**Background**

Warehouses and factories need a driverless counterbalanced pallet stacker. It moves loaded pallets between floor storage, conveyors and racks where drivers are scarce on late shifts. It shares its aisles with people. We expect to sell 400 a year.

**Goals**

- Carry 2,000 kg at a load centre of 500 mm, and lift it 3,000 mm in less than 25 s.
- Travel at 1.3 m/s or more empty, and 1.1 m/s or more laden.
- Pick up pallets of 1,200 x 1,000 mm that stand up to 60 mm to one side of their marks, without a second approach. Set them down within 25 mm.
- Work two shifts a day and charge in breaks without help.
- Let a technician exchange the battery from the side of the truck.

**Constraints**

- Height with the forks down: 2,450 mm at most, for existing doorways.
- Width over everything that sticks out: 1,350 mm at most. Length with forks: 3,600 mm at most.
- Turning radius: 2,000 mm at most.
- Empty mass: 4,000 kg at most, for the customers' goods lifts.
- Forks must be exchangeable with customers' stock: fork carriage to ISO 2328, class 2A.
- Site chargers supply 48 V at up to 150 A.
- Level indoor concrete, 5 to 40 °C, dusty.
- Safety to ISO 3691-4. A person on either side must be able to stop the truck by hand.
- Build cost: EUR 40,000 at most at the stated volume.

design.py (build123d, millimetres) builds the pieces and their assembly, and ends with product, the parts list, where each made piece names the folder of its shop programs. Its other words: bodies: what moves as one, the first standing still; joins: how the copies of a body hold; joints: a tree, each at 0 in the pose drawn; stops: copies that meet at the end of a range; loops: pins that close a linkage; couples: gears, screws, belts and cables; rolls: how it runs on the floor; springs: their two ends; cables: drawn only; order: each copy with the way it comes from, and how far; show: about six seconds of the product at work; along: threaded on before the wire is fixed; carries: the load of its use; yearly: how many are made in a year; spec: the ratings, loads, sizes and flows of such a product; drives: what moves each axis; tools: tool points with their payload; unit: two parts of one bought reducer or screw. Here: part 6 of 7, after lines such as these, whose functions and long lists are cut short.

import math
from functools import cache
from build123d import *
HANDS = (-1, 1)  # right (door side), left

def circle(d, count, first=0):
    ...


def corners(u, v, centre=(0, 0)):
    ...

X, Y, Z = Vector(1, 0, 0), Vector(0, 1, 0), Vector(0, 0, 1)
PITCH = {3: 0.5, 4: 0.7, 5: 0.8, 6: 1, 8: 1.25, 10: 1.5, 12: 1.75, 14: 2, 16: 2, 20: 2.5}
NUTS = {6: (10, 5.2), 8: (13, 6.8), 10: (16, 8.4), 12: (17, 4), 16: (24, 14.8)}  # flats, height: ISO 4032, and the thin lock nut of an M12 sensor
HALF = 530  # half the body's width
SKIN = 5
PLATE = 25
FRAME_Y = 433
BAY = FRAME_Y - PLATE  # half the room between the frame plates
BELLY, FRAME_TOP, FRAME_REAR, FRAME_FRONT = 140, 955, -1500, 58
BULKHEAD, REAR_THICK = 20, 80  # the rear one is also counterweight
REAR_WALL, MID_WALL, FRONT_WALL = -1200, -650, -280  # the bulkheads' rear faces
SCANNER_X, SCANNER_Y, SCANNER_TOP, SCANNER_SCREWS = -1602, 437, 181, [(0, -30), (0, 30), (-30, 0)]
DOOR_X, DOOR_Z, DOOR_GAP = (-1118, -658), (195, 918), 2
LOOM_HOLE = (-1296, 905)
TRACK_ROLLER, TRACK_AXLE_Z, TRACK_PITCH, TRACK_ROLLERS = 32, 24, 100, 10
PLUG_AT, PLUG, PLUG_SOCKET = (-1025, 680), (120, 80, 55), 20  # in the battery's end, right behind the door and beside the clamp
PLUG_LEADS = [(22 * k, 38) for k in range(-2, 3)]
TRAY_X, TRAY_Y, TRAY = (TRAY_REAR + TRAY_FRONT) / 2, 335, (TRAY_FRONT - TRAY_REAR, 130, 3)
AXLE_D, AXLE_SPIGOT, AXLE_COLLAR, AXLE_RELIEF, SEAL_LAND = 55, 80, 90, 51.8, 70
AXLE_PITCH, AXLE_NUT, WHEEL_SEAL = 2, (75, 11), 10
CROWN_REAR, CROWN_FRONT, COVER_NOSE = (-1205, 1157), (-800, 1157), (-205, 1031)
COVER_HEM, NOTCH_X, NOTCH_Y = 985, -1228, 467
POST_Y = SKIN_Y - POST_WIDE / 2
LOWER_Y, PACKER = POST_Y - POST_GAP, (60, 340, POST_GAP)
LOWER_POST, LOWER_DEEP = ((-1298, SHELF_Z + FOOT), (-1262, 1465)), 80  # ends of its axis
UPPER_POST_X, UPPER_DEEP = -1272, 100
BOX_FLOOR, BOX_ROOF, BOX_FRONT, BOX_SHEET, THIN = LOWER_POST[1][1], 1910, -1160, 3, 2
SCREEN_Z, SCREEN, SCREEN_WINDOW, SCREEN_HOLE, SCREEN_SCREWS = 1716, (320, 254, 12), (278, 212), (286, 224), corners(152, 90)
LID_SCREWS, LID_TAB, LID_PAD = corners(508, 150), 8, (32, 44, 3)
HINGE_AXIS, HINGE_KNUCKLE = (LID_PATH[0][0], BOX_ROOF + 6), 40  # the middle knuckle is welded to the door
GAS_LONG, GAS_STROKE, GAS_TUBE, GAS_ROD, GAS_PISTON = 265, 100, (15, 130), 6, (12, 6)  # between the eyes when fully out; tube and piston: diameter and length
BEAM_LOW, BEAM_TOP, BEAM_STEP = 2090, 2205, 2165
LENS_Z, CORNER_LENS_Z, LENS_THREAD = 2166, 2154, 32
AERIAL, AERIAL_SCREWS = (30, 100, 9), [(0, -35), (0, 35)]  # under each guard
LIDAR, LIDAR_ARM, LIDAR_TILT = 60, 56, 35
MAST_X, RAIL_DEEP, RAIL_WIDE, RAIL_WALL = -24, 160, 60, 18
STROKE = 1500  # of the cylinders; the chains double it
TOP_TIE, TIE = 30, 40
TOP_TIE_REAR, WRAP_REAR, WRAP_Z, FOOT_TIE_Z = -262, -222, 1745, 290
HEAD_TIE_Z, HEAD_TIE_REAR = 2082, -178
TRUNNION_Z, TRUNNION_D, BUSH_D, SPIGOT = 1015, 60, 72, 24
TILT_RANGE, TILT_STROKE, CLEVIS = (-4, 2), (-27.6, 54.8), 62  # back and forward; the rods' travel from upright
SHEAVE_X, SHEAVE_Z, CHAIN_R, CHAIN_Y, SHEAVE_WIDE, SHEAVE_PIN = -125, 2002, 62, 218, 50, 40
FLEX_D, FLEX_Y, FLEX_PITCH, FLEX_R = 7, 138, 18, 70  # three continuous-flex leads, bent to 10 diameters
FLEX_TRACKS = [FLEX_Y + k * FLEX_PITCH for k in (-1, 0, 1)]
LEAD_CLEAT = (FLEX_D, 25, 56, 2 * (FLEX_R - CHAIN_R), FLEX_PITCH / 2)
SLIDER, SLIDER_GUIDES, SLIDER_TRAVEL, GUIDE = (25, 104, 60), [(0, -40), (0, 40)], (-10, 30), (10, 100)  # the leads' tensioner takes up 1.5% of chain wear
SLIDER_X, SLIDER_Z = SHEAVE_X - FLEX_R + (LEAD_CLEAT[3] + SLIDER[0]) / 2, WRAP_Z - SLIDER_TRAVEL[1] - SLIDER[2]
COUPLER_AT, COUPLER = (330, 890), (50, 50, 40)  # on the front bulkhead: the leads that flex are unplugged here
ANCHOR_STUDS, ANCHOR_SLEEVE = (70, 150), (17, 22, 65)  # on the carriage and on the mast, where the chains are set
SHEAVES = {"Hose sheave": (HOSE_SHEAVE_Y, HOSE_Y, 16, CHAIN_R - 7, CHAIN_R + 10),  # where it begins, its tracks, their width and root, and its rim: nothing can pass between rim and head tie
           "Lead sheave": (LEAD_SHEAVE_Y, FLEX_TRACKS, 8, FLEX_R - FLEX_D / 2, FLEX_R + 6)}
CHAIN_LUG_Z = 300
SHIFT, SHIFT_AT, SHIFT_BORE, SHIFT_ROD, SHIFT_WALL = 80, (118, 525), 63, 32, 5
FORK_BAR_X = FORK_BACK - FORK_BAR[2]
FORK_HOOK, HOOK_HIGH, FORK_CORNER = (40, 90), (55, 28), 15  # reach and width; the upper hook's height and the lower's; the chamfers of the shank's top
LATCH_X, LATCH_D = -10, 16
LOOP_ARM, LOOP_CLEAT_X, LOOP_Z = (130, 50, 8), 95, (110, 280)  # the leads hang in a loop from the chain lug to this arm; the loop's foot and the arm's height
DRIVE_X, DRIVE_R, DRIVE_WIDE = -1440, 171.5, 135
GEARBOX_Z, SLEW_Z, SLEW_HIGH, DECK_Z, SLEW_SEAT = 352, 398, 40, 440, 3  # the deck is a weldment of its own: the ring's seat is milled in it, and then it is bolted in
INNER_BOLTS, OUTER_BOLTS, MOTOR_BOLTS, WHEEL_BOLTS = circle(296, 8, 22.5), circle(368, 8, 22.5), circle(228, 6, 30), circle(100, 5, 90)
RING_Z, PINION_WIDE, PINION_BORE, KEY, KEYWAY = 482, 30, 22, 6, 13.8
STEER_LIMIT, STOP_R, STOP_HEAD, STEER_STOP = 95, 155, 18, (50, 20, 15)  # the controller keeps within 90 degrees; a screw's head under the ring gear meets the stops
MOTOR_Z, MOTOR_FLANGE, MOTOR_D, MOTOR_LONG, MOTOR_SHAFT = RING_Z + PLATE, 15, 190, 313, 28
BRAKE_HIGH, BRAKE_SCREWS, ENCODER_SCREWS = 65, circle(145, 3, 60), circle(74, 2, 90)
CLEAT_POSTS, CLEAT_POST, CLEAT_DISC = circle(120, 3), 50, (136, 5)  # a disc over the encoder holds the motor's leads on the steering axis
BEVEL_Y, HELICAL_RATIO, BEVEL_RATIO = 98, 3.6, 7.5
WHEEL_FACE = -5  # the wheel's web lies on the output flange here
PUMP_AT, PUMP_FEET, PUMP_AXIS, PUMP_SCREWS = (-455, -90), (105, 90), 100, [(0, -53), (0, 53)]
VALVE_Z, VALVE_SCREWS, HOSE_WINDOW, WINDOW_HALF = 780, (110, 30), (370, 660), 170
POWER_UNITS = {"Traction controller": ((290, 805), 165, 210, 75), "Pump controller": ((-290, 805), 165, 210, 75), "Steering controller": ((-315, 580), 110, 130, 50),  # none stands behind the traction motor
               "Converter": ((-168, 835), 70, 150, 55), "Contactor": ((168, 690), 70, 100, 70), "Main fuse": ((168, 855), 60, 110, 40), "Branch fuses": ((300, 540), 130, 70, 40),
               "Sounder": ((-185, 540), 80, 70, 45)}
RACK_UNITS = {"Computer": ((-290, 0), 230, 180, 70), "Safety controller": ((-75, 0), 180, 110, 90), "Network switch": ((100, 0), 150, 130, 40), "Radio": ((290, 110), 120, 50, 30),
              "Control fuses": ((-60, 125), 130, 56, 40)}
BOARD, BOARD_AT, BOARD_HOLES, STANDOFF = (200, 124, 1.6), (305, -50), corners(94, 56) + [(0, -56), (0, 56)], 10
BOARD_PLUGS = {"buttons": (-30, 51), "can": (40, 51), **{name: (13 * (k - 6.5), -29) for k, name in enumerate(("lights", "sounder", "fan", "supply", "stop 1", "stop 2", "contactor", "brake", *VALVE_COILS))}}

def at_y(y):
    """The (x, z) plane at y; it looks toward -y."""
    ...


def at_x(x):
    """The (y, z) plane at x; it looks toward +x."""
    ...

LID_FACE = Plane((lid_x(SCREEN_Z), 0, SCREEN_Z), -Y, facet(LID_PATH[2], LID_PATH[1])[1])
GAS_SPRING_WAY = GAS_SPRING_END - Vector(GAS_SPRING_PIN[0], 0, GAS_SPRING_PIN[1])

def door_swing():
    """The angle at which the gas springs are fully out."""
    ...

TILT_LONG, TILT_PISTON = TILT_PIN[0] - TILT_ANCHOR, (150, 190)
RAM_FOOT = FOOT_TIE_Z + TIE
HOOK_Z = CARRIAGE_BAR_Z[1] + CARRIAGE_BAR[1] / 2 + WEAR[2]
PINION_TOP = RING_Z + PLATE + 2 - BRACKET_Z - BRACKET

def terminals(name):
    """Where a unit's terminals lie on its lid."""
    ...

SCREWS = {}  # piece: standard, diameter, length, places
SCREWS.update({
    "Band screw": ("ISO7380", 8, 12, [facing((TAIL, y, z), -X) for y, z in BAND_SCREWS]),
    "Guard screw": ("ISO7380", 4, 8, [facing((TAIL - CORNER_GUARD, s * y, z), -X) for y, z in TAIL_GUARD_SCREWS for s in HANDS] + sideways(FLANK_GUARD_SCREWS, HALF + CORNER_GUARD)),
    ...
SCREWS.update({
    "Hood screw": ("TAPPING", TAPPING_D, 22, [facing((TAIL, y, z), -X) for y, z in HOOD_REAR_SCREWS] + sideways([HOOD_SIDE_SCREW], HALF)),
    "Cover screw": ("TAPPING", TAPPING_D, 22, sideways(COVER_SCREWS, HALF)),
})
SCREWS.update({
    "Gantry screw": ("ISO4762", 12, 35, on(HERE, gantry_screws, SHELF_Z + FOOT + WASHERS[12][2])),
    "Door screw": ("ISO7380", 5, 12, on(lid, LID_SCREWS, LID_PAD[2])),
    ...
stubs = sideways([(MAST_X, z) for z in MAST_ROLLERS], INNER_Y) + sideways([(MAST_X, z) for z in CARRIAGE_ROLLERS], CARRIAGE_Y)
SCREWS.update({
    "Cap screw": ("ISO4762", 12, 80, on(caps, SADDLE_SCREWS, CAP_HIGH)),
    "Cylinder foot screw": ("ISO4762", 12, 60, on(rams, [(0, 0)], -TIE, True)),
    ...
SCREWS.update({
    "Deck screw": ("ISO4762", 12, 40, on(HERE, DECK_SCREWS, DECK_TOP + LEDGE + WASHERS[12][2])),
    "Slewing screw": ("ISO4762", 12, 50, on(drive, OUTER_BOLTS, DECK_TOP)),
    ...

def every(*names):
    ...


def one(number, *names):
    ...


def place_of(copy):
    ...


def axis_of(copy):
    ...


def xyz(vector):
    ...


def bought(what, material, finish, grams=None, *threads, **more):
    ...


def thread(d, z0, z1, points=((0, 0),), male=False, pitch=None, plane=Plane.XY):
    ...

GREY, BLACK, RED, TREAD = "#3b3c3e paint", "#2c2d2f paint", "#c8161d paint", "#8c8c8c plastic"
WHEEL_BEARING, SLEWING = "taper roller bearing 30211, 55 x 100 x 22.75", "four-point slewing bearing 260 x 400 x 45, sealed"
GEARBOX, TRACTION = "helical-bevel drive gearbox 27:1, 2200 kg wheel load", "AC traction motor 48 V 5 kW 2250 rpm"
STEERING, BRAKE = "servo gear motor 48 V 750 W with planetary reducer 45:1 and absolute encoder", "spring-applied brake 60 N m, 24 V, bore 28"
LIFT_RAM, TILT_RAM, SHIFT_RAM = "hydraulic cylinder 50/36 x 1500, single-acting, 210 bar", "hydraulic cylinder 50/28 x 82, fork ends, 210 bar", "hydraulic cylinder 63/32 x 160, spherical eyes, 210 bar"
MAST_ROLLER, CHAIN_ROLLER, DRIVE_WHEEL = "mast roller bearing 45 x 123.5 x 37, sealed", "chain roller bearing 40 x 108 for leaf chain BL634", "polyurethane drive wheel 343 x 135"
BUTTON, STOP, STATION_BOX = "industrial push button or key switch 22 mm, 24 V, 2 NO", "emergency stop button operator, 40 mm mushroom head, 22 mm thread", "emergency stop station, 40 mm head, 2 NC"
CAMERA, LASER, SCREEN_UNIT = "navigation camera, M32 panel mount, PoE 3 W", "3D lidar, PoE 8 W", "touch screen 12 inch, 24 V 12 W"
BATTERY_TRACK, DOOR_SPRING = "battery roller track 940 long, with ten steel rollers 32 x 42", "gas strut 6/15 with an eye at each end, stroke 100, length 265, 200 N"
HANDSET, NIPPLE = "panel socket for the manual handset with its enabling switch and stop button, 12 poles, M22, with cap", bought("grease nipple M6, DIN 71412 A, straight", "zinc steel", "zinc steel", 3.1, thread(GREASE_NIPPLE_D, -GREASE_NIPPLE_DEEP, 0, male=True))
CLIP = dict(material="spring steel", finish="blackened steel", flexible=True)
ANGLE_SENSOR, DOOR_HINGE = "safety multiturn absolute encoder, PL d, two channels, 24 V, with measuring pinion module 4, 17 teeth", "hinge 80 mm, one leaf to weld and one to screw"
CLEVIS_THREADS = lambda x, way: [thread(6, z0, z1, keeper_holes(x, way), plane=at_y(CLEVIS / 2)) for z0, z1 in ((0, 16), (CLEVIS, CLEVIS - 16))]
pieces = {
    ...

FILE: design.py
    "Axle nut": bought("self-locking shaft nut KM11, M55 x 2", "steel", "steel", 160, thread(AXLE_D, 0, AXLE_NUT[1], pitch=AXLE_PITCH)),
    "Gantry washer": {"bought": "ISO7089 M12", "finish": "blackened steel"},
    "Box hinge": bought(DOOR_HINGE, "steel", GREY, 100),
    "Hinge knuckle": bought(DOOR_HINGE, "steel", GREY, 35),
    "Door cleat": bought("split cable cleat with a rubber liner, for a 20 mm loom", "PA6", "black plastic", 30),
    "Motor cleat": bought("split cable cleat with a rubber liner, for a 30 mm loom", "PA6", "black plastic", 48),
    "Lead cleat": bought("split cable cleat with rubber liners, for three 7 mm leads", "PA6", "black plastic", 22),
    "Hose liner": bought("slit rubber liner 13 x 18 x 25 for a hose clamp", "rubber EPDM", "black rubber", 3.5),
    "Slider guide": bought("shoulder screw ISO 7379 10 x 100, M8", "steel", "blackened steel", 76, thread(8, -2.4, -13, male=True)),
    "Gas spring tube": bought(DOOR_SPRING, "steel", BLACK, 70),
    "Gas spring rod": bought(DOOR_SPRING, "steel", "chrome", 36),
    **{name: bought(f"shoulder screw ISO 7379 6 x {long}, M5", "steel", "blackened steel", grams, thread(5, -2.4, -9.5, male=True)) for name, long, grams in (("Lug screw", 10, 6), ("Clevis screw", 20, 8))},
    "Handset socket": bought(HANDSET, "zinc", BLACK, 60, thread(22, 0, -16, male=True, pitch=1.5)),
    "Handset contacts": bought(HANDSET, "PA6", "grey plastic", 25, thread(22, -BOX_SHEET, -17, pitch=1.5)),
    "Aerial": bought("low-profile WLAN aerial 2.4 and 5 GHz, with brass inserts and a sealed foot", "ASA", "#2c2d2f plastic", 35, thread(4, 0, AERIAL[2] - 2, AERIAL_SCREWS)),
    "Lidar": bought(LASER, "aluminium", BLACK, 420, thread(5, -LIDAR / 2, 12 - LIDAR / 2, circle(32, 2, 90)), thread(5, LIDAR / 2, LIDAR / 2 - 12, circle(32, 2, 90))),
    "Lidar window": bought(LASER, "PC", "#e8e8e8 plastic", 25),
    "Camera bezel": bought(CAMERA, "aluminium", BLACK, 60, thread(LENS_THREAD, 0, -14, male=True, pitch=1.5)),
    "Camera lens": bought(CAMERA, "glass", "#232a5c plastic", 15),
    "Camera body": bought(CAMERA, "aluminium", BLACK, 90, thread(LENS_THREAD, -THIN, -16, pitch=1.5)),
    "Screen": bought(SCREEN_UNIT, "aluminium", GREY, 1900, thread(4, 0, 9, SCREEN_SCREWS)),
    "Screen glass": bought(SCREEN_UNIT, "glass", "#26262e plastic", 220),
    "Light strip": bought("LED signal strip 24 V 5 W, with a gland", "PC", "#ececec plastic", 150),
    "Button bezel": bought(BUTTON, "zinc", "chrome", 25, thread(22, 0, -16, male=True, pitch=1.5)),
    "Button contacts": bought(BUTTON, "PA6", "grey plastic", 25, thread(22, -THIN, -17, pitch=1.5)),
    "Switch key": bought(BUTTON, "brass", "nickel", 15),
    **{name: bought(BUTTON, "PC", f"{colour} plastic", 3) for name, colour in (("Mode button", "white"), ("Pause button", "red"), ("Reset button", "black"), ("Start button", "green"))},
    "Stop bezel": bought(STOP, "PA6", "black plastic", 14, thread(22, 0, -16, male=True, pitch=1.5)),
    "Stop head": bought(STOP, "PA6", "#d81e28 plastic", 14),
    "Stop contacts": bought("stop switch contact block 2 NC with 22 mm fixing ring", "PA6", "grey plastic", 32, thread(22, -SKIN, -17, pitch=1.5)),
    "Stop station": bought(STATION_BOX, "PC", "#2c2d2f plastic", 170),
    "Station head": bought(STATION_BOX, "PA6", "#d81e28 plastic", 14),
    "Tilt cylinder": bought(TILT_RAM, "steel", BLACK, 4600, *CLEVIS_THREADS(0, 1)),
    "Tilt rod": bought(TILT_RAM, "steel", "chrome", 2300, *CLEVIS_THREADS(TILT_LONG, -1)),
    "Lift cylinder": bought(LIFT_RAM, "steel", BLACK, 16500, thread(12, 0, 24)),
    "Lift rod": bought(LIFT_RAM, "steel", "chrome", 14000, thread(16, HEAD_TIE_Z - RAM_FOOT, HEAD_TIE_Z - RAM_FOOT - 35)),
    "Shift cylinder": bought(SHIFT_RAM, "steel", BLACK, 3800),
    "Shift rod": bought(SHIFT_RAM, "steel", "chrome", 1900),
    "Grease nipple": NIPPLE,
    "Slide nipple": NIPPLE,
    "Pin nipple": NIPPLE,
    "Tilt bush": bought("wrapped bronze bush ISO 3547 25 x 28 x 25, with grease pockets", "phosphor bronze", "bronze", 26),
    "Trunnion shim": bought("pack of shim rings DIN 988 60 x 75, 5 thick", "steel", "steel", 62),
    "Pad shim": bought("shim ring DIN 988 20 x 28 x 0.5", "steel", "steel", 1.2),
    "Shift pin circlip": {"bought": "shaft circlip DIN 471 20 x 1.2", **CLIP},
    "Sheave circlip": {"bought": "shaft circlip DIN 471 40 x 1.75", **CLIP},
    "Roller circlip": {"bought": "shaft circlip DIN 471 45 x 1.75", **CLIP},
    "Chain sheave": bought(CHAIN_ROLLER, "bearing steel 100Cr6", "blackened steel", 2700),
    "Sheave race": bought(CHAIN_ROLLER, "bearing steel 100Cr6", "ground steel", 650),
    "Roller": bought(MAST_ROLLER, "bearing steel 100Cr6", "blackened steel", 2250),
    "Roller race": bought(MAST_ROLLER, "bearing steel 100Cr6", "ground steel", 550),
    **{name: bought(f"chain anchor M16 x {stud + 35} for leaf chain BL634", "alloy steel 42CrMo4", "blackened steel", grams, thread(16, 35, -stud, male=True))
       for name, stud, grams in zip(("Chain anchor", "Mast anchor"), ANCHOR_STUDS, (420, 540))},
    "Anchor sleeve": bought("steel spacer sleeve 17 x 22 x 65", "steel", "blackened steel", 78),
    "Pan spacer": bought("steel spacer sleeve 4.5 x 10 x 10", "steel", "steel", 5),
    "Steady nut": {"bought": "ISO4032 M8", "finish": "blackened steel"},
    "Deck washer": {"bought": "ISO7089 M12", "finish": "blackened steel"},
    "Anchor nut": {"bought": "ISO4032 M16", "finish": "blackened steel"},
    "Charge pad washer": {"bought": "ISO7089 M5", "finish": "blackened steel"},
    "Stud washer": {"bought": "ISO7089 M10"},
    "Stud nut": {"bought": "ISO4032 M10"},
    "Loom bush": bought("nylon snap bush for a 36 mm hole in 3 mm sheet", "PA6", "black plastic", 2),
    "Lead bush": bought("nylon snap bush for a 12 mm hole in 3 mm sheet", "PA6", "black plastic", 0.5),
    "Beam bush": bought("nylon snap bush for a 12 mm hole in 2 mm sheet", "PA6", "black plastic", 0.5),
    "Fork latch": bought("spring latch pin M16 for class 2 forks", "steel", "blackened steel", 240, thread(LATCH_D, 0, HOOK_HIGH[0], male=True)),
    "Slewing outer ring": bought(SLEWING, "alloy steel 42CrMo4", "steel", 12000, thread(12, SLEW_HIGH, 0, OUTER_BOLTS)),
    "Slewing inner ring": bought(SLEWING, "alloy steel 42CrMo4", "steel", 10000),
    "Gearbox": bought(GEARBOX, "cast iron", "#55585c paint", 42000, thread(10, SLEW_Z, SLEW_Z - 19, INNER_BOLTS), thread(10, RING_Z, RING_Z - 28, MOTOR_BOLTS)),
    "Gearbox pinion": bought(GEARBOX, "case-hardening steel 16MnCr5", "steel", 1100),
    "Gearbox layshaft": bought(GEARBOX, "case-hardening steel 16MnCr5", "steel", 3900),
    "Gearbox output": bought(GEARBOX, "case-hardening steel 16MnCr5", "steel", 7500, thread(14, 18, 0, [(u, DRIVE_R + v) for u, v in WHEEL_BOLTS], plane=at_y(WHEEL_FACE + 18))),
    "Drive rim": bought(DRIVE_WHEEL, "cast iron", BLACK, 16000),
    "Drive tyre": bought(DRIVE_WHEEL, "TPU", TREAD, 5400),
    "Steering motor": bought(STEERING, "aluminium", BLACK, 6800),
    "Steering shaft": bought(STEERING, "steel", "steel", 400, thread(8, PINION_TOP - PINION_WIDE + 0.5, PINION_TOP - PINION_WIDE + 22.5)),
    "Shaft washer": bought("shaft end washer 9 x 32 x 3", "steel", "zinc steel"),
    "Bracket dowel": bought("hardened dowel pin 8 m6 x 24, steel, ISO 8734", "steel", "ground steel", 9.47),
    "Home sensor": bought("inductive proximity switch M12, 24 V", "brass", "nickel", 25, thread(12, 0, -50, male=True, pitch=1)),
    "Steering encoder": bought(ANGLE_SENSOR, "aluminium", "#d9b310 paint", 750),
    "Encoder pinion": bought(ANGLE_SENSOR, "steel", "steel", 400),
    "Height switch": bought("inductive safety switch 50 x 26 x 20, PL d, two channels, 8 mm range, 24 V", "zinc", "#d9b310 paint", 110),
    "Lead coupler": bought("connector box with three feed-through M12 sockets, 60 V 4 A", "PBT-GF30", "black plastic", 130),
    "Cleat post": bought("hexagon standoff M6 x 50, male and female", "steel", "zinc steel", 34, thread(6, 0, -9, male=True), thread(6, CLEAT_POST, CLEAT_POST - 10)),
    "Sensor nut": bought("lock nut M12 x 1", "brass", "nickel", 4, thread(12, 0, NUTS[12][1], pitch=1)),
    "Tip sensor": bought("photoelectric sensor M12, 24 V", "brass", "black plastic", 20, thread(12, 0, -35, male=True, pitch=1)),
    "Load sensor": bought("photoelectric sensor M12 with background suppression, 24 V", "brass", "nickel", 25, thread(12, 0, -50, male=True, pitch=1)),
    "Shift encoder": bought("draw-wire encoder 0.3 m, CAN, 24 V", "aluminium", BLACK, 250),
    "Junction box": bought("sensor junction box, four M12 ports", "PBT-GF30", "black plastic", 150),
    "Pressure sensor": bought("pressure sensor 250 bar, M14 x 1.5, CAN, 24 V", "stainless steel 304", "stainless steel", 120, thread(14, 0, -12, male=True, pitch=1.5)),
    "Link clamp": bought("cable cleat for two 14 mm cables", "PA6", "black plastic", 40),
    "Traction motor": bought(TRACTION, "steel", BLACK, 31000, thread(8, MOTOR_LONG, MOTOR_LONG - 18, BRAKE_SCREWS)),
    "Traction rotor": bought(TRACTION, "steel", "steel", 14000),
    "Brake": bought(BRAKE, "steel", "zinc steel", 6000, thread(4, BRAKE_HIGH, BRAKE_HIGH - 12, ENCODER_SCREWS), thread(6, BRAKE_HIGH, BRAKE_HIGH - 12, CLEAT_POSTS)),
    "Brake disc": bought(BRAKE, "steel", "dark grey plastic", 700),
    "Motor encoder": bought("safety encoder, sine and cosine, 24 V, bore 12", "aluminium", "#d9b310 paint", 300),
    "Pump motor": bought("AC pump motor 48 V 5 kW 2400 rpm with encoder", "steel", BLACK, 34000, thread(10, 0, 25, [(0, PUMP_AXIS + v) for _, v in PUMP_SCREWS], plane=at_y(150))),
    "Gear pump": bought("gear pump 8 cc, SAE A, 210 bar, with elbows", "aluminium", "aluminium", 3200),
    "Oil tank": bought("oil tank 20 L with return filter, breather and steel-bushed ears, filled", "HDPE", "#e6dfc0 plastic", 19000),
    "Valve block": bought("valve block 24 V: relief 180 bar, proportional lowering, load holding, 4/3 tilt valve with counterbalance, 4/3 side shift valve with its own relief at 120 bar for both ports", "aluminium", "aluminium", 8500,
                          thread(8, 0, 20, corners(*VALVE_SCREWS)), thread(14, 16, 0, [(0, 40)], pitch=1.5, plane=at_x(124))),
    "Flow splitter": bought("hydraulic tee block G3/8 with flow regulator", "steel", "zinc steel", 1000),
    "Standoff": bought("hexagon standoff M3 x 10, male and female", "brass", "nickel", 2, thread(3, 0, -6, male=True), thread(3, STANDOFF, STANDOFF - 7)),
    "Fan": bought("fan 120 x 38, 24 V 6 W, with finger guards", "PBT-GF30", "black plastic", 290),
    "Scanner": bought("safety laser scanner 275 degrees, protective field 3 m, 24 V 4 W", "aluminium", BLACK, 670, thread(5, 0, -12, SCANNER_SCREWS)),
    "Height encoder": bought("draw-wire encoder 5 m, CAN, 24 V", "aluminium", BLACK, 1600),
    "Tilt sensor": bought("inclinometer, CAN, 24 V", "aluminium", BLACK, 150),
    "Pallet camera": bought("3D pallet camera, PoE 6 W", "aluminium", BLACK, 400),
    "Traction controller": bought("AC motor controller 48 V 350 A, CAN, with precharge and safe torque off", "aluminium", "black plastic", 2800),
    "Pump controller": bought("AC motor controller 48 V 350 A, CAN, with precharge and safe torque off, for the pump", "aluminium", "black plastic", 2800),
    "Steering controller": bought("servo controller 48 V 60 A, CAN, with precharge and safe torque off", "aluminium", "black plastic", 900),
    "Converter": bought("DC-DC converter 48 V to 24 V 20 A, fused at its output", "aluminium", "aluminium", 900),
    "Contactor": bought("main contactor 48 V 250 A with mirror contact, coil 24 V", "PA6-GF30", "black plastic", 750),
    "Main fuse": bought("fuse 325 A in a covered holder", "PA6-GF30", "grey plastic", 200),
    "Branch fuses": bought("fuses 15 A, 10 A and 63 A in a covered three-way holder", "PA6-GF30", "grey plastic", 240),
    "Control fuses": bought("blade fuses 5 A, 2 A, 2 A, 5 A and 7.5 A in a covered five-way holder", "PA6-GF30", "grey plastic", 120),
    "Sounder": bought("warning sounder 24 V 3 W", "ABS", "black plastic", 200),
    "Computer": bought("fanless vehicle computer 24 V 60 W", "aluminium", "aluminium", 2800),
    "Safety controller": bought("two-channel safety controller with two encoder inputs and relay outputs, 24 V 10 W", "PC", "#d9b310 plastic", 750),
    "Network switch": bought("PoE network switch, 11 ports, 24 V 60 W", "aluminium", BLACK, 700),
    "Radio": bought("WLAN client, PoE 5 W", "aluminium", BLACK, 250),
    **{name: {"bought": f"TAPPING {d}x{length}" if standard == "TAPPING" else f"{standard} M{d}x{length}", "finish": "blackened steel"} for name, (standard, d, length, _) in SCREWS.items()},
}

ROLLERS = [f"roller {k + 1}" for k in range(len(stubs))]
IDLERS = {"right chain sheave": "Chain sheave-1", "left chain sheave": "Chain sheave-2", "hose sheave": "Hose sheave-1", "lead sheave": "Lead sheave-1"}
SIDES = (("right", 1), ("left", 2))
DOOR_SCREWS, SCREW_OUT = [f"door screw {k + 1}" for k in range(len(LID_SCREWS))], 10 * 360
GAS_TRAVEL = (round(GAS_LONG - GAS_SPRING_WAY.length - GAS_STROKE, 2), round(GAS_LONG - GAS_SPRING_WAY.length, 2))
pinned = lambda k: one(k, "Tilt pin", "Pin keeper", "Pin nipple") + every("Pin keeper screw")[2 * k - 2:2 * k]
bodies = {
    "chassis": ["Floor plate-1"],
    **{f"{side} wheel": one(k, "Wheel hub", "Load tyre", "Tyre band", "Hub cap", "Wheel seal", "Bearing cup") + one(k + 2, "Bearing cup") + every("Hub cap screw")[3 * k - 3:3 * k] for side, k in SIDES},
    "swivel": every("Slewing inner ring", "Gearbox", "Gearbox screw", "Ring gear", "Steering stop screw", "Traction motor", "Motor screw", "Brake", "Brake screw", "Motor encoder", "Encoder screw", "Cleat post", "Cleat disc", "Cleat disc screw")
    + ["Motor cleat-1"] + every("Motor cleat screw")[:2],
    "drive wheel": every("Gearbox output", "Drive rim", "Drive tyre", "Wheel screw"),
    "layshaft": every("Gearbox layshaft"),
    "rotor": every("Traction rotor", "Gearbox pinion", "Brake disc"),
    "pinion": every("Steering pinion", "Steering shaft", "Shaft washer", "Pinion screw"),
    "encoder pinion": every("Encoder pinion"),
    "door": every("Box door", "Hinge knuckle", "Chin gusset", "Door pad", "Spring lug", "Lug screw", "Screen", "Screen glass", "Screen screw", "Button bezel", "Button contacts", "Switch key", "Mode button", "Pause button",
                  "Reset button", "Start button") + one(2, "Cleat pad", "Door cleat") + every("Door cleat screw")[2:],
    **{name: [copy] for name, copy in zip(DOOR_SCREWS, every("Door screw"))},
    **{f"{side} gas {part}": one(k, f"Gas spring {part}") for side, k in SIDES for part in ("tube", "rod")},
    "lead slider": one(1, "Lead slider", "Lead cleat") + every("Lead cleat screw")[:2],
    "outer mast": every("Right outer rail", "Left outer rail", "Rail boss", "Top tie", "Wrap tie", "Hose seat", "Foot tie", "Mast stay", "Trunnion", "Grease nipple", "Lift cylinder", "Cylinder foot screw", "Clamp seat",
                        "Clamp strap", "Clamp screw", "Stop station", "Station head", "Station screw", "Height encoder", "Flow splitter", "Tilt sensor", "Foot tie screw", "Height switch", "Height switch screw",
                        "Trunnion shim", "Steady tab", "Steady screw", "Steady nut", "Mast anchor", "Anchor sleeve", "Slider guide", "Slider spring")
    + [copy for k in (3, 4) for copy in one(k, "Tilt lug", "Tilt bush")] + [f"Anchor nut-{k}" for k in (1, 2, 5, 6, 9, 10)] + one(1, "Hose strap", "Hose strap screw") + every("Hose liner")[:2],
    "inner mast": every("Inner rail", "Head tie", "Cross tie", "Carriage stop", "Sheave hanger", "Sheave pin", "Short sheave pin", "Sheave circlip", "Sheave race", "Lift rod", "Rod screw")
    + [copy for k in (1, 2, 3, 4) for copy in one(k, "Roller stub", "Roller race", "Roller circlip", "Pad shim", "Thrust pad")],
    "carriage": every("Carriage plate", "Lower carriage bar", "Upper carriage bar", "Carriage post", "Shift gusset", "Chain lug", "Left chain lug", "Chain anchor", "Wear strip", "Wear strip screw") + every("Shift ear")[:2]
    + [copy for k in (5, 6, 7, 8) for copy in one(k, "Roller stub", "Roller race", "Roller circlip", "Pad shim", "Thrust pad")]
    + [f"Anchor nut-{k}" for k in (3, 4, 7, 8)] + one(2, "Hose strap", "Hose strap screw", "Lead cleat") + every("Hose liner")[2:] + every("Lead cleat screw")[2:4],
    "fork frame": every("Upper fork bar", "Lower fork bar", "Fork frame post", "Stout post", "Camera plate", "Sensor plate", "Loop arm", "Shifter hook", "Shifter keeper", "Keeper screw", "Slide nipple", "Fork", "Fork latch", "Tip sensor", "Backrest",
                        "Backrest plate", "Backrest slat", "Backrest screw", "Pallet camera", "Camera screw", "Load sensor", "Shift encoder", "Junction box", "Carriage unit screw") + every("Shift ear")[2:]
    + every("Sensor nut")[1:] + ["Lead cleat-3"] + every("Lead cleat screw")[4:],
    "shift cylinder": one(1, "Shift cylinder", "Shift pin", "Shift pin circlip"),
    "shift rod": ["Shift rod-1"] + one(2, "Shift pin", "Shift pin circlip"),
    **{name: one(k + 1, "Roller") for k, name in enumerate(ROLLERS)},
    **{name: [copy] for name, copy in IDLERS.items()},
    **{f"{side} tilt cylinder": one(k, "Tilt cylinder") + pinned(k) for side, k in SIDES},
    **{f"{side} tilt rod": one(k, "Tilt rod") + pinned(k + 2) for side, k in SIDES},
}


def joint(name, kind, parent, child, at, axis, span=None, **more):
    at = place_of(at).position if isinstance(at, str) else at
    return {"name": name, "type": kind, "on": parent, "moves": child, "at": xyz(at), "axis": xyz(axis), **({"range": list(span)} if span else {}), **more}


joints = [
    joint("steering", "hinge", "chassis", "swivel", (DRIVE_X, 0, DECK_Z), Z, (-STEER_LIMIT, STEER_LIMIT)),
    joint("steering pinion", "hinge", "chassis", "pinion", "Steering shaft-1", Z),
    joint("encoder pinion", "hinge", "chassis", "encoder pinion", "Encoder pinion-1", Z),
    joint("traction", "hinge", "swivel", "drive wheel", (DRIVE_X, 0, DRIVE_R), Y),
    joint("layshaft", "hinge", "swivel", "layshaft", (DRIVE_X, BEVEL_Y, GEARBOX_Z), Z),
    joint("traction rotor", "hinge", "swivel", "rotor", "Traction rotor-1", Z),
    *[joint(f"{side} wheel", "hinge", "chassis", f"{side} wheel", f"Wheel hub-{k}", Y) for side, k in SIDES],
    joint("tilt", "hinge", "chassis", "outer mast", (MAST_X, 0, TRUNNION_Z), Y, TILT_RANGE, after={"lift": 50}),
    *[joint(f"{side} tilt cylinder", "hinge", "chassis", f"{side} tilt cylinder", f"Tilt cylinder-{k}", Y) for side, k in SIDES],
    *[joint(f"{side} tilt rod", "slide", f"{side} tilt cylinder", f"{side} tilt rod", f"Tilt rod-{k}", X, TILT_STROKE) for side, k in SIDES],
    joint("lift", "slide", "outer mast", "inner mast", (MAST_X, 0, TRUNNION_Z), Z, (0, STROKE)),
    joint("carriage", "slide", "inner mast", "carriage", (MAST_X, 0, CHAIN_LUG_Z), Z, (0, STROKE)),
    joint("side shift", "slide", "carriage", "fork frame", (FORK_BAR_X, 0, HOOK_Z), Y, (-SHIFT, SHIFT)),
    joint("shift cylinder", "hinge", "carriage", "shift cylinder", "Shift cylinder-1", X),
    joint("shift rod", "slide", "shift cylinder", "shift rod", "Shift rod-1", Y, (-SHIFT, SHIFT)),
    *[joint(name, "hinge", "inner mast" if k < 4 else "carriage", name, f"Roller-{k + 1}", Y) for k, name in enumerate(ROLLERS)],
    *[joint(name, "hinge", "inner mast", name, copy, Y) for name, copy in IDLERS.items()],
    joint("lead tensioner", "slide", "outer mast", "lead slider", "Lead slider-1", Z, SLIDER_TRAVEL, holds_by="load"),  # the leads hold it against its springs
    *[joint(name, "screw", "chassis", name, copy, LID_FACE.z_dir, (0, SCREW_OUT), pitch=PITCH[5], comes_out=True) for name, copy in zip(DOOR_SCREWS, every("Door screw"))],
    joint("box door", "hinge", "chassis", "door", (HINGE_AXIS[0], 0, HINGE_AXIS[1]), Y, (0, door_swing()), after=dict.fromkeys(DOOR_SCREWS, SCREW_OUT), holds_by=["Gas spring tube-1", "Gas spring rod-1"]),
    *[joint(f"{side} gas tube", "hinge", "chassis", f"{side} gas tube", f"Gas spring tube-{k}", Y) for side, k in SIDES],
    *[joint(f"{side} gas rod", "slide", f"{side} gas tube", f"{side} gas rod", f"Gas spring tube-{k}", GAS_SPRING_WAY.normalized(), GAS_TRAVEL) for side, k in SIDES],
]


def join(kind, first, *others):
    """Each copy of the first to its copy of each other: pairs are listed right, left, right, left."""
    names = lambda item: every(item) if isinstance(item, str) else item
    return [[a[k % len(a)], b[k % len(b)], kind] for a in [names(first)] for b in map(names, others) for k in range(max(len(a), len(b)))]


skins, bands, outer_rails = (every(f"Right {name}", f"Left {name}") for name in ("skin", "band", "outer rail"))
joins = [  # MAG welds: fillets, but fully penetrated at the stub axles, the deck's ledges, the mast ties, the stout posts, the shifter's hooks and ears, and its gusset's edge. Every screw is fitted with medium thread lock
    *join("weld", "Frame plate", "Floor plate", "Rear bulkhead", "Middle bulkhead", "Front bulkhead", "Side ledge", "Stub axle", "Trunnion saddle", "Flank rib", "Front rib", "Gantry seat", "Scanner shelf"),
    *join("weld", "Floor plate", "Rear bulkhead", "Middle bulkhead", "Front bulkhead"), *join("weld", "Front ledge", "Rear bulkhead"), *join("weld", "Drive plate", "Bracket block", "Steering stop"),
    *join("weld", "Middle bulkhead", every("Tilt lug")[:2]),
    *join("weld", skins, "Flank rib", "Front rib", bands, "Bumper", "Scanner shelf"), *join("weld", "Bumper", "Band post", "Bumper hanger"), *join("weld", "Bumper hanger", "Scanner shelf"), *join("weld", "Band strap", bands),
    *join("weld", "Right skin", "Door stop", "Key plate"), *join("weld", "Door tongue", "Battery door"), *join("weld", "Door sill", ["Frame plate-1"]), *join("weld", "Battery stop", ["Frame plate-2"]),
    *join("press", "Wheel hub", "Tyre band", "Bearing cup", "Wheel seal"),
    *join("press", "Bracket dowel", "Bracket block"), *join("press", "Tilt bush", "Tilt lug"), *join("clamp", "Hose liner", ["Hose strap-1"] * 2 + ["Hose strap-2"] * 2),
    *join("weld", "Lower post", "Gantry foot", "Post packer"), *join("weld", "Cheek", "Post packer", "Upper post", "Box shell", "Spring clevis"), *join("weld", "Box shell", "Lower post", "Upper post", "Rack rail", "Hinge plate", "Handset holder"),
    *join("weld", "Beam floor", "Upper post", "Beam wall", "Beam front"), *join("weld", "Beam end", "Beam wall", "Beam front"),
    *join("weld", "Nose floor", "Beam wall", "Beam floor", every("Lidar arm")[:2]), *join("weld", "Beam front", every("Lidar arm")[2:]),
    *join("weld", every("Screw tab")[:4], ["Cheek-2", "Cheek-2", "Cheek-1", "Cheek-1"]), *join("weld", every("Screw tab")[4:], "Beam wall"), *join("weld", "Aerial guard", "Beam lid"), *join("weld", "Pan spacer", "Beam pan"),
    *join("weld", "Box door", "Hinge knuckle", "Chin gusset", "Door pad", "Spring lug"), *join("weld", "Cleat pad", every("Box shell", "Box door")),
    *join("weld", outer_rails, "Rail boss", "Top tie", "Wrap tie", "Foot tie", "Trunnion", "Clamp seat", "Steady tab", every("Tilt lug")[2:]), *join("weld", "Mast stay", "Top tie", "Wrap tie"), *join("weld", "Hose seat", "Wrap tie"),
    *join("weld", "Inner rail", "Head tie", "Carriage stop", ["Cross tie-1"], ["Cross tie-2"], every("Roller stub")[:4]), *join("weld", "Sheave hanger", "Head tie"),
    *join("weld", "Carriage plate", "Lower carriage bar", "Upper carriage bar", every("Chain lug", "Left chain lug"), every("Roller stub")[4:]), *join("weld", "Carriage post", "Lower carriage bar", "Upper carriage bar"),
    *join("weld", "Upper fork bar", "Fork frame post", "Stout post", "Shifter hook"), *join("weld", "Lower fork bar", "Fork frame post", "Stout post", "Camera plate", "Sensor plate"), *join("weld", "Loop arm", "Camera plate"),
    *join("weld", "Shift gusset", ["Carriage plate-2"], "Upper carriage bar"),
    *join("weld", "Shift ear", ["Carriage plate-2"] * 2 + ["Shifter hook-1"] * 2), *join("weld", "Backrest", "Backrest plate", "Backrest slat"), *join("weld", "Backrest plate", "Backrest slat"),
    *join("snap", "Loom bush", every("Lower post") + ["Box shell-1"] * 4 + ["Beam floor-1"] * 2), *join("snap", "Lead bush", every("Lower post", "Nose floor")), *join("snap", "Beam bush", "Beam front"),
    *join("glue", "Screw block", ["Hood-1"] * 4 + ["Top cover-1"] * 6),  # solvent cement
    *join("glue", "Shell washer", bands + skins * 3), *join("glue", "Thick shell washer", skins), *join("glue", "Window liner", "Front bulkhead"),
    *join("press", "Thrust pad", "Roller stub"),  # only until the mast is together: then the rail's web keeps each pad in
    *join("glue", "Camera lens", "Camera bezel"),
    *join("snap", "Roller circlip", "Roller stub"),
    *join("press", "Traction rotor", "Gearbox pinion", "Brake disc"),
    *join("press", "Battery plug", "Battery"),  # its contact springs and a catch hold it
]


def put(items, way=None, travel=0, **more):
    items = every(items) if isinstance(items, str) and items[0] != "@" else [items] if isinstance(items, str) else items
    return [{"put": items, **({"from": xyz(way), "travel": travel} if way else {}), **more}]


def axial(name, travel, way=1, numbers=None, along=()):
    """Each copy comes in along its own z; those that come from one side share a step."""
    steps = {}
    for copy in every(name):
        number = int(copy.rpartition("-")[2])
        if not numbers or number in numbers:
            steps.setdefault(number if along else tuple(xyz(axis_of(copy))), (axis_of(copy) * way, []))[1].extend([copy, *one(number, *along)])
    return [step for direction, items in steps.values() for step in put(items, direction, travel)]


def fasten(*names, numbers=None):
    return [step for name in names for step in axial(name, SCREWS[name][2] + 5, numbers=numbers)]


def flanking(items, travel, way=1):
    """Pairs that come from their own side."""
    items = every(items) if isinstance(items, str) else items
    return put(items[::2], -way * Y, travel) + put(items[1::2], way * Y, travel)


def group(name, *steps):
    return [{"group": name, "steps": sum(steps, [])}]


def fit_rollers(numbers):
    return axial("Roller race", 60, 1, numbers, ["Roller"]) + axial("Roller circlip", 30, 1, numbers) + axial("Pad shim", 20, 1, numbers) + axial("Thrust pad", 30, 1, numbers)


def fit_anchors(name, first, under=()):
    """first is the number of the first one's upper nut; under: what goes on ahead of the lower nut."""
    return [step for k in (1, 2) for nut in [first + k - 1] for step in group(f"anchor {nut}", put(one(k, name)), put(one(nut, "Anchor nut"), -Z, 190)) + put(f"@anchor {nut}", Z, 420)
            + sum((put([copy], -Z, 120) for copy in one(k, *under) + one(nut + 4, "Anchor nut")), [])]


def fit_tilt_pins(numbers, travel, way):
    """way 1: from inside. Each keeper slides into its pin's slot."""
    slide = lambda k: [xyz(Plane(place_of(f"Tilt pin-{k}")).x_dir * 6), xyz(axis_of(f"Tilt pin-{k}") * 40)]
    return (axial("Tilt pin", travel, way, numbers) + [step for k in numbers for step in put(one(k, "Pin keeper"), path=slide(k))]
            + fasten("Pin keeper screw", numbers=[2 * k - n for k in numbers for n in (0, 1)]) + axial("Pin nipple", 20, 1, numbers))


frame = group(
    "frame", put("Floor plate"), flanking("Frame plate", 50), put("Rear bulkhead", -X, 400), put("Middle bulkhead", Z, 850),
    put(every("Tilt lug")[:2], X, 750), put("Front bulkhead", Z, 850), put(every("Side ledge", "Front ledge"), -X, 400), axial("Stub axle", 60), put("Trunnion saddle", Z, 50),
    put("Battery stop", Y, 50), put("Door sill", -Y, 50), flanking("Flank rib", 50), flanking("Front rib", 50), flanking("Gantry seat", 50), put("Scanner shelf", -X, 400),
    group("right flank", put("Right skin"), put("Door stop", Y, 30), put("Key plate", -Y, 20)), put("@right flank", -Y, 60), put("Left skin", Y, 60),
    *[group(f"{side} band", put([bands[k - 1]]), put(one(k, "Band strap"), X, 200)) + put(f"@{side} band", -X, 200) for side, k in SIDES],
    put("Bumper hanger", -Z, 150), group("bumper", put("Bumper"), put("Band post", Z, 30)), put("@bumper", -Z, 150))
wheel_groups = [step for side, k in SIDES for s in [HANDS[k - 1]] for step in group(
    f"{side} wheel", put(one(k, "Wheel hub")), put(one(k, "Load tyre", "Tyre band"), s * Y, 100), put(one(k, "Bearing cup", "Bearing cone"), -s * Y, 50), put(one(k, "Wheel seal"), -s * Y, 30),
    put(one(k, "Bearing spacer"), s * Y, 80), put(one(k, "Bearing shim"), s * Y, 80), put(one(k + 2, "Bearing cup", "Bearing cone"), s * Y, 60)) + put(f"@{side} wheel", s * Y, 120)]
deck = group("deck", put("Drive plate"), put(every("Bracket block", "Steering stop"), Z, 30))
drive_unit = group(
    "drive unit", put(every("Gearbox", "Gearbox pinion", "Gearbox layshaft", "Gearbox output")), put(every("Drive rim", "Drive tyre"), -Y, 250), fasten("Wheel screw"),
    put(every("Slewing outer ring", "Slewing inner ring"), Z, 120), fasten("Gearbox screw"))
steering_unit = group(
    "steering unit", put("Steering bracket"), put(every("Steering motor", "Steering shaft"), Z, 70), fasten("Steering motor screw"), put("Steering pinion", -Z, 50), put("Shaft washer", -Z, 20),
    fasten("Pinion screw"), put("Home sensor", Z, 40), put(["Sensor nut-1"], Z, 50), put(every("Steering encoder", "Encoder pinion"), Z, 60), fasten("Steering encoder screw"))
power_panel = group("power panel", put("Heat plate"), put(every(*POWER_UNITS, "Link clamp"), -X, 30), fasten("Power unit screw", "Link clamp screw"))
pump_unit = group("pump unit", put("Pump motor"), put("Gear pump", Y, 40), fasten("Pump screw"))
gantry = group(
    "gantry", put("Box shell"), put("Rack rail", -X, 250), put(every("Hinge plate") + ["Cleat pad-1"], -X, 100), put("Handset holder", -Z, 30), put("Lower post", -Z, 30), put("Gantry foot", -Z, 30), put("Upper post", Z, 30), put("Beam floor", Z, 30),
    flanking("Post packer", 30), flanking("Cheek", 30), put(every("Screw tab")[:4] + every("Spring clevis"), -X, 80), put("Beam front", X, 100), put("Beam wall", -X, 150), flanking("Beam end", 30), put("Nose floor", -Z, 60), put(every("Screw tab")[4:], Z, 40),
    put(every("Lidar arm")[:2], -Z, 60), put(every("Lidar arm")[2:], X, 100),
    axial("Loom bush", 40, 1, (1, 2, 7, 8)), *[put(every("Loom bush")[k:k + 2], path=[[0, 0, way * 12], [-200, 0, 0]]) for k, way in ((2, 1), (4, -1))], axial("Lead bush", 40), axial("Beam bush", 40),
    put(one(1, "Lidar", "Lidar window"), -Z, 100), *[put(one(k, "Lidar", "Lidar window"), X, 120) for k in (2, 3)], fasten("Lidar screw"),
    axial("Camera bezel", 40, along=["Camera lens"]), *[put(one(k, "Camera body"), path=[xyz(-16 * axis_of(f"Camera body-{k}")), [0, 0, 120]]) for k in (1, 2, 3)],
    group("beam lid", put("Beam lid"), put("Aerial guard", Z, 20), put("Aerial", -X, 200), fasten("Aerial screw")), put("@beam lid", Z, 80), fasten("Beam lid screw"),
    group("beam pan", put("Beam pan"), put("Pan spacer", Z, 20)), put("@beam pan", -Z, 30), fasten("Pan screw"), put(["Door cleat-1"], -Z, 40), fasten("Door cleat screw", numbers=(1, 2)),
    axial("Light strip", 30), fasten("Strip screw"),
    axial("Stop bezel", 40, along=["Stop head"]), axial("Stop contacts", 70, -1), axial("Stop pod", 70), *[put(every("Pod screw")[2 * k:2 * k + 2], path=[[0, -s * 80, 0], [-200, 0, 0]]) for k, s in enumerate(HANDS)],
    group("rack", put("Rack plate"), put(every(*RACK_UNITS), -X, 30), fasten("Rack unit screw"), put("Standoff", -X, 20), put("Interface board", -X, 20), fasten("Board screw")), put("@rack", -X, 300), fasten("Rack screw"),
    axial("Handset socket", 40), put("Handset contacts", path=[[0, 0, 25], [-200, 0, 0]]),
    group("box door", put("Box door"), put("Chin gusset", -X, 90), *[put(one(k, "Box hinge", "Hinge knuckle"), Z, 30) for k in (1, 2)], axial("Door pad", 20),
          put(every("Spring lug") + ["Cleat pad-2"], -LID_FACE.z_dir, 60), put(["Door cleat-2"], -LID_FACE.z_dir, 40), fasten("Door cleat screw", numbers=(3, 4)),
          *[put(one(k, "Gas spring tube", "Gas spring rod"), HANDS[k - 1] * Y, 40) for k in (1, 2)], axial("Lug screw", 30), put(every("Screen", "Screen glass"), LID_FACE.z_dir, 70), fasten("Screen screw"),
          *[put(one(k + 1, "Button bezel") + every(cap), LID_FACE.z_dir, 40) for k, cap in enumerate(("Switch key", "Mode button", "Pause button", "Reset button", "Start button"))], axial("Button contacts", 40, -1)),
    put("@box door", -X, 150), fasten("Hinge screw"), axial("Clevis screw", 40), fasten("Door screw"))
inner_mast = group(
    "inner mast", put("Cross tie"), flanking("Inner rail", 40), put("Carriage stop", Z, 60), put("Head tie", -X, 40), put("Sheave hanger", -Z, 40), axial("Roller stub", 40, 1, (1, 2, 3, 4)), fit_rollers((1, 2, 3, 4)),
    *[put(one(k, "Chain sheave", "Sheave race"), -X, 150) + group(f"{side} sheave pin", put(pin), put(sheave, HANDS[k - 1] * Y, 220))
      + put(f"@{side} sheave pin", path=[[0, -HANDS[k - 1] * 105, 0], [-200, 0, 0]]) for (side, k), pin, sheave in zip(SIDES, ("Sheave pin", "Short sheave pin"), SHEAVES)],
    *[put(one(k, "Sheave circlip"), path=[[0, HANDS[k - 1] * 6.2, 0], [-120, 0, 0]]) for k in (1, 2)])
fork_frame = group(
    "fork frame", put("Lower fork bar"), put(every("Fork frame post", "Stout post", "Camera plate"), Z, 30), put("Upper fork bar", Z, 30), put(every("Shifter hook", "Sensor plate", "Loop arm"), -X, 30), put(every("Shift ear")[2:], Z, 30),
    put("Pallet camera", X, 50), put(every("Shift encoder", "Junction box"), -X, 80), fasten("Camera screw", "Carriage unit screw"), axial("Slide nipple", 30),
    put(["Lead cleat-3"], -Y, 30), fasten("Lead cleat screw", numbers=(5, 6)), put("Load sensor", -X, 40), put(every("Sensor nut")[1:], X, 60))

carriage = group(
    "carriage", put(every("Lower carriage bar", "Upper carriage bar")), put("Carriage post", -X, 30), put("Carriage plate", -X, 40), put("Shift gusset", -X, 40), put(every("Chain lug", "Left chain lug"), -X, 150), put(every("Shift ear")[:2], Z, 100),
    axial("Roller stub", 40, 1, (5, 6, 7, 8)), fit_rollers((5, 6, 7, 8)), put(one(1, "Wear strip"), path=[[0, 0, 20], [100, 0, 0]]), put(one(2, "Wear strip"), -X, 300), put(every("Wear strip")[2:], X, 30),
    fasten("Wear strip screw"), fit_anchors("Chain anchor", 3), put(every("Hose liner")[2:], X, 300), put(one(2, "Hose strap", "Lead cleat"), X, 300), fasten("Hose strap screw", numbers=(2,)),
    fasten("Lead cleat screw", numbers=(3, 4)),
    fork_frame, put("@fork frame", path=[[0, 0, 27], [250, 0, 0]]), put("Shifter keeper", -Z, 80), fasten("Keeper screw"),
    put(every("Shift cylinder", "Shift rod"), Z, 150), axial("Shift pin", 80, -1), axial("Shift pin circlip", 100),
    *[group(f"{side} fork", put(one(k, "Fork")), put(one(k, "Tip sensor"), X, 50)) + put(f"@{side} fork", HANDS[k - 1] * Y, 260) for side, k in SIDES],
    put("Fork latch", Z, 60), group("backrest", put("Backrest"), put("Backrest plate", X, 40), put("Backrest slat", X, 40)), put("@backrest", Z, 520), fasten("Backrest screw"))
mast = group(
    "mast", put("Foot tie"), put(outer_rails, X, 40), axial("Rail boss", 20), put("Wrap tie", -X, 200), put("Hose seat", -X, 100), put("Mast stay", -X, 60), put("Top tie", Z, 30), put("Clamp seat", -X, 130),
    put(every("Steady tab") + every("Tilt lug")[2:], -X, 130), axial("Trunnion", 40), flanking(every("Tilt bush")[2:], 30, -1),
    *[put(one(k, "Lift cylinder", "Lift rod"), Z, 1900) for k in (1, 2)], fasten("Cylinder foot screw"), put("Clamp strap", -X, 120), fasten("Clamp screw"),
    *[group(f"{side} steady", put(one(k, "Steady screw")), put(one(k, "Steady nut"), -HANDS[k - 1] * Y, 50)) + put(f"@{side} steady", HANDS[k - 1] * Y, 50) for side, k in SIDES],
    fit_anchors("Mast anchor", 1, ["Anchor sleeve"]), put(every("Anchor nut")[8:], -Z, 60), put(every("Hose liner")[:2], -X, 80), put(["Hose strap-1"], -X, 80), fasten("Hose strap screw", numbers=(1,)),
    group("tensioner", put("Lead slider"), put(["Lead cleat-1"], -X, 30), fasten("Lead cleat screw", numbers=(1, 2)), put("Slider spring", Z, 50)), put("@tensioner", -Z, 60), put("Slider guide", -Z, 130),
    put("Height switch", -Z, 30), fasten("Height switch screw"),
    put(every("Height encoder", "Flow splitter", "Tilt sensor"), -X, 100), fasten("Foot tie screw"), axial("Stop station", 30, along=["Station head"]), fasten("Station screw"),
    inner_mast, put("@inner mast", Z, 2150), fasten("Rod screw"), carriage, put("@carriage", -Z, 1000), axial("Trunnion shim", 70), axial("Trunnion bush", 70), axial("Grease nipple", 20))
order = sum([
    frame, put("@frame"), flanking(every("Tilt bush")[:2], 30, -1), deck, put("@deck", -X, 500), put("Deck washer", Z, 520), put("Deck screw", Z, 520),
    put("Flank counterweight", path=[[-105, 0, 0], [0, 0, 28], [-500, 0, 0]]), fasten("Flank weight bolt"), put("Bay counterweight", -Z, 420), put("Bay weight bolt", Z, 520),
    put("Floor counterweight", Z, 1000), fasten("Floor weight bolt"), put("Scanner", -Z, 150), fasten("Scanner screw"),
    *[put(one(k, "Roller track") + every("Track roller")[TRACK_ROLLERS * (k - 1):TRACK_ROLLERS * k], path=[[0, 0, 50], [0, -1000, 0]]) for k in (1, 2)], fasten("Track screw"),
    wheel_groups, axial("Axle nut", 40), axial("Hub cap", 30), fasten("Hub cap screw"),
    drive_unit, put("@drive unit", -Z, 520), put("Slewing screw", Z, 700),
    group("ring gear", put("Ring gear"), fasten("Steering stop screw")), put("@ring gear", Z, 650), put(every("Traction motor", "Traction rotor"), Z, 700), fasten("Motor screw"),
    put(every("Brake", "Brake disc"), Z, 300), fasten("Brake screw"), put("Motor encoder", Z, 250), fasten("Encoder screw"),
    put("Cleat post", Z, 100), put("Cleat disc", Z, 100), fasten("Cleat disc screw"), put("Motor cleat", Z, 100), fasten("Motor cleat screw"),
    put("Bracket dowel", Z, 700), steering_unit, put("@steering unit", Z, 700), fasten("Bracket screw"), put("Fan", Z, 700), fasten("Fan screw"),
    power_panel, put("@power panel", Z, 550), fasten("Heat plate screw"),
    *[put(one(k, "Tilt cylinder", "Tilt rod"), X, 800) for k in (1, 2)], fit_tilt_pins((1, 2), 80, 1), put("Lead coupler", Z, 200), put("Coupler screw", path=[[-55, 0, 0], [0, 0, 200]]),
    pump_unit, put("@pump unit", Z, 950), fasten("Pump motor screw"), put("Oil tank", Z, 600), fasten("Tank screw"), group("valves", put("Valve block"), axial("Pressure sensor", 30)), put("@valves", Z, 650),
    fasten("Valve screw"), put("Window liner", X, 400),
    put("Charge pad", Y, 30), put("Charge pad washer", Y, 20), fasten("Charge pad screw"), put("Charge contact", Y, 60), fasten("Contact screw"),
    *[put(name, -Y, 1100) for name in ("Contact washer", "Contact nut", "Cable lug", "Stud washer", "Stud nut")],
    put("Battery", -Y, 1000), put("Battery plug", -Y, 200), put("Cable tray", Z, 200), put("Tray screw", Z, 200), put("Battery clamp", -Y, 120), fasten("Battery screw"),
    group("battery door", put("Battery door"), put("Door tongue", Y, 20)), put("@battery door", turn={"at": [0, -HALF, DOOR_Z[0]], "axis": [1, 0, 0], "angle": 6}, path=[[0, -5.7, 54.7], [0, -200, 0]]),
    put("Door latch", path=[[0, 8, 0], [0, 0, 350]]), put("Latch bezel", -Y, 20), fasten("Latch screw"),
    put("Gantry shim", Z, 400), gantry, put("@gantry", Z, 400), put("Gantry washer", Z, 400), put("Gantry screw", Z, 400),
    mast, put("@mast", path=[[0, 0, 50], [600, 0, 0]]), put("Trunnion cap", Z, 100),
    *[put(every("Cap screw")[2 * k:2 * k + 2], path=[[0, 0, 100], [0, s * 150, 0]]) for k, s in enumerate(HANDS)], fit_tilt_pins((3, 4), 220, -1),
    flanking("Pin cover", 30), flanking("Bumper tab", 30), put("Right band panel", -X, 30), put("Left band panel", -X, 30),
    *[put(f"{side} corner guard", Vector(-1, s, 0).normalized(), 60) for side, s in zip(("Right", "Left"), HANDS)], fasten("Pin cover screw", "Bumper tab screw", "Band screw", "Guard screw"),
    axial("Shell washer", 10, -1), axial("Thick shell washer", 10, -1), group("top cover", put("Top cover"), axial("Screw block", 30, 1, range(5, 11))),
    put("@top cover", turn={"at": [NOTCH_X + 8, 0, CROWN_REAR[1] - 7], "axis": [0, -1, 0], "angle": 45}, path=[[100, 0, 170], [0, -1200, 0]]), fasten("Cover screw"),  # it comes off with mast and gantry in place
    group("hood", put("Hood"), axial("Screw block", 30, 1, (1, 2, 3, 4))), put("@hood", path=[[0, 0, 27], [-600, 0, 0]]), fasten("Hood screw"),
], [])

# Supply rails
#   48 V: battery, 300 Ah, switched on by the key; plug, 325 A fuse, contactor; 50 mm2 to the traction and pump controllers (350 A peak), and through a 63 A fuse 10 mm2 to the steering controller.
#     Every minus returns to the traction controller's stud and from there to the plug; the chassis carries no current. The charging contacts are dead until the battery closes its charge relay.
#   48 V key line, 10 A fuse, ahead of the contactor: it feeds the controllers' logic and their precharge, and the contactor closes only when all three report a charged link.
#   24 V: converter, 20 A, fed ahead of the contactor through a 15 A fuse; up the right post to the control fuses: computer 5 A, screen 2 A, safety controller 2 A, switch 5 A, interface board 7.5 A.
#   24 V for coils, 6.1 A with all of them on: from the interface board through two relay contacts of the safety controller in series, each on its own lead and each read back.
#     Every output of the board has a resettable fuse of its own. Brake and contactor collapse into a suppressor diode, not a freewheel diode.
# Stop
#   A stop drops contactor, brake and valves, and by a second way takes the torque off all three controllers. The contactor's mirror contact must have closed before a reset.
# Loads and inputs
#   Traction motor and pump motor: three phase leads and an encoder lead each, to their controllers; one cleat holds the traction and brake leads on the steering axis, another on the rear bulkhead,
#     and between them they lie in spiral wrap, in a level loop long enough for 95 degrees either way.
#   Steering motor with its encoder, home sensor: steering controller. Controllers, battery and board share one CAN bus with the computer; height, tilt, side shift and lift pressure have a second.
#   Contactor, brake, six valve coils, fan, sounder, light strips: low-side outputs of the interface board. Key, Pause and Start: interface board. The handset's direction keys: computer.
#   Four stop buttons (2 NC each), two scanners, the encoder's safety track, the tip and load sensors: safety controller. Lowering stops when the lift pressure shows slack chains.
#   So do, each on two channels: Reset, Mode, the handset's enabling switch and stop button, the steering encoder and the height switch. From wheel speed and steering angle the safety controller
#     chooses the scanners' fields and keeps the fork tips' sweep under 0.3 m/s; with the height switch open, or in manual mode, it allows 0.3 m/s at most.
#   All leads to the box door pass a cleat under the roof and one on the door, and hang between them along the hinge.
#   Lidars, cameras, radio: power and data from the network switch; two coaxial leads from the radio to the aerials.
#   Pallet camera, the carriage's junction box and the side shift's encoder: a continuous-flex lead each, from the coupler box through the tensioner and over the lead sheave.
# Oil
#   Tank, pump (18 L/min), valve block, and back through the filter. Lift: holding valve, tee with flow regulator, steel tubes to both cylinders; it sinks through the lowering valve.
#   Rated load takes 149 bar at the pump, and 110% of it 160; the relief opens at 180, and the side shift's own at 120.
#   Each side of each tilt cylinder, and of the side shift cylinder, has its own port. The side shift hoses are thermoplastic DN6, which bends to 40, and run over the hose sheave.
#   Hoses and leads are clamped under the wrap tie and beside the chain anchors, so that they reeve as the chains do.


CABLE_BEND = 60


def route(d, *stations, finish="black rubber"):
    """A cable through points; a body's name holds for the points after it."""
    body, points = "chassis", []
    for station in stations:
        if isinstance(station, str):
            body = station
        else:
            point = Vector(station)
            if points and points[-1][0] == body and (run := point - points[-1][1]).length > 3 * CABLE_BEND:  # long runs are tied down straight
                points += [(body, end + run.normalized() * reach) for end, reach in ((points[-1][1], CABLE_BEND), (point, -CABLE_BEND))]
            points.append((body, point))
    ways = [after - before for (_, before), (_, after) in zip(points[:1] + points, points[1:] + points[-1:])]
    return {"d": d, "finish": finish, "through": [[body, xyz(p), xyz(way.normalized())] for (body, p), way in zip(points, ways)]}


def spot(copy, *local):
    return (place_of(copy) * Pos(*local)).position


def socket(name, terminal, out=30):
    """A unit's terminal, and a point before it."""
    deep = {**POWER_UNITS, **RACK_UNITS}[name][3]
    return [spot(f"{name}-1", *terminals(name)[terminal], deep + z) for z in (0, out)]


def into(name, terminal, out=30):
    return socket(name, terminal, out)[::-1]


def stud(name, terminal, way):
    """A heavy lead's ring lug on a unit's stud, and a point to its side."""
    at, before = socket(name, terminal, 12)
    return [(at + before) / 2, before + Vector(way).normalized() * 40]


def header(name):
    return [spot("Interface board-1", *BOARD_PLUGS[name], z) for z in (45, BOARD[2])]


def post_way(s, shift=0):
    """From the drive bay through the frame plate and up inside a post."""
    x, z = LOOM_HOLE
    return [(x - 45, s * (BAY - 45), z), (x + shift, s * (BAY - 12), z), (x + shift, s * FRAME_Y, z), (x + shift, s * (LOWER_Y - 22), z), (x + 4 + shift, s * LOWER_Y, z + 50),
            (LOWER_POST[1][0] + shift, s * LOWER_Y, BOX_FLOOR + 8), (-1280, s * (LOWER_Y - 30), BOX_FLOOR + 65)]


def beam_way(s, shift=0):
    x = UPPER_POST_X + shift
    return [(x, s * (POST_Y - 40), BEAM_LOW + 50), (x, s * POST_Y, BEAM_LOW + 12), (x, s * POST_Y, BOX_ROOF - 12), (-1290, s * 440, BOX_ROOF - 70), (-1295, s * 60, BOX_ROOF - 110)]


def along_tray(y, d=12):
    return [(x, y, FRAME_TOP + TRAY[2] + d / 2 + 2) for x in (REAR_WALL - 10, MID_WALL + BULKHEAD + 15)]


def over_walls(y, d=12):
    """From the drive bay forward over the battery."""
    return [(-1290, y - math.copysign(25, y), 962), *along_tray(y, d)]


def from_plug(k, y=None):
    """A lead of the battery plug, up and in over the battery; with y, it goes on over the rear bulkhead."""
    u, z = PLUG_LEADS[k]
    points = [spot("Battery plug-1", u, v, z + out) for v, out in ((PLUG[1] / 2 + 12, 0), (110, 0), (148, -18), (160, -65))]
    return points if y is None else points + [(-1060, y - 30, 865), (-1085, y, 930), (-1135, y, 972), (-1225, y, 972)]


def window_way(y):
    """From a tray down beside the valves, and through the bulkhead's window at y."""
    s = math.copysign(1, y)
    return [(-480, s * 370, 900), (-420, s * 340, 660), (FRONT_WALL - 60, y + s * 25, 470), (FRONT_WALL + BULKHEAD / 2, y, 425), "outer mast"]


def over_sheave(y, r=CHAIN_R):
    turns = [(SHEAVE_X - r * math.cos(a), y, SHEAVE_Z + r * math.sin(a)) for a in (k * math.pi / 4 for k in range(5))]
    return ["inner mast", *turns, "carriage"]


def up_the_mast(y):
    """From the window up to the wrap tie's clamp, over a sheave, down to the carriage's clamp and round."""
    rear, front, low = SHEAVE_X - CHAIN_R, SHEAVE_X + CHAIN_R, CHAIN_LUG_Z - 10
    return [(rear - 20, y, 452), (rear, y, 510), (rear, y, WRAP_Z - PLATE), (rear, y, WRAP_Z + TIE), *over_sheave(y), (front, y, CHAIN_LUG_Z + PLATE), (front, y, CHAIN_LUG_Z), (front, y, low), (front + 14, y, low - 33), (front + 47, y, low - 47)]


def through(cleat, size, y, z, way, reach=25):
    """Along a cleat's bore, y and z off its middle."""
    return [spot(cleat, way * u, y, size[3] / 2 + z) for u in (-reach, -size[1] / 2, size[1] / 2, reach)]


def to_coupler(k, y):
    """The fixed part of a carriage lead."""
    return [*post_way(1)[::-1], *over_walls(y, FLEX_D), (-380, y, 972), *[spot("Lead coupler-1", 15 * (k - 1), -v, 25) for v in (50, COUPLER[1] / 2)]]


def flex_lead(k):
    """From the coupler through the tensioner, over the sheave to the chain lug, and in a hanging loop to the fork frame."""
    y, rear, front = FLEX_TRACKS[k], SHEAVE_X - FLEX_R, SHEAVE_X + FLEX_R
    arm = through("Lead cleat-3", LEAD_CLEAT, y - FLEX_Y, 0, 1, 20)
    middle, half = (Vector(front, y) + Vector(arm[0].X, arm[0].Y)) / 2, (Vector(front, y) - Vector(arm[0].X, arm[0].Y)) / 2
    loop = [middle + half * math.cos(a) + Z * (LOOP_Z[0] + half.length * (1 - math.sin(a))) for a in (n * math.pi / 4 for n in range(5))]
    return [*[spot("Lead coupler-1", 15 * (k - 1), v, 25) for v in (COUPLER[1] / 2, 200)], (-345, y + 110, 540), (FRONT_WALL - 60, y + 25, 450), (FRONT_WALL + BULKHEAD / 2, y, 410), "outer mast", (rear - 25, y, 440), (rear, y, 510),
            (rear, y, SLIDER_Z - 100), "lead slider", *through("Lead cleat-1", LEAD_CLEAT, y - FLEX_Y, 0, 1)[1:3], "outer mast", (rear, y, WRAP_Z + TIE), *over_sheave(y, FLEX_R),
            *through("Lead cleat-2", LEAD_CLEAT, FLEX_Y - y, 0, -1)[1:], *loop[:3], "fork frame", *loop[3:], *arm[1:]]
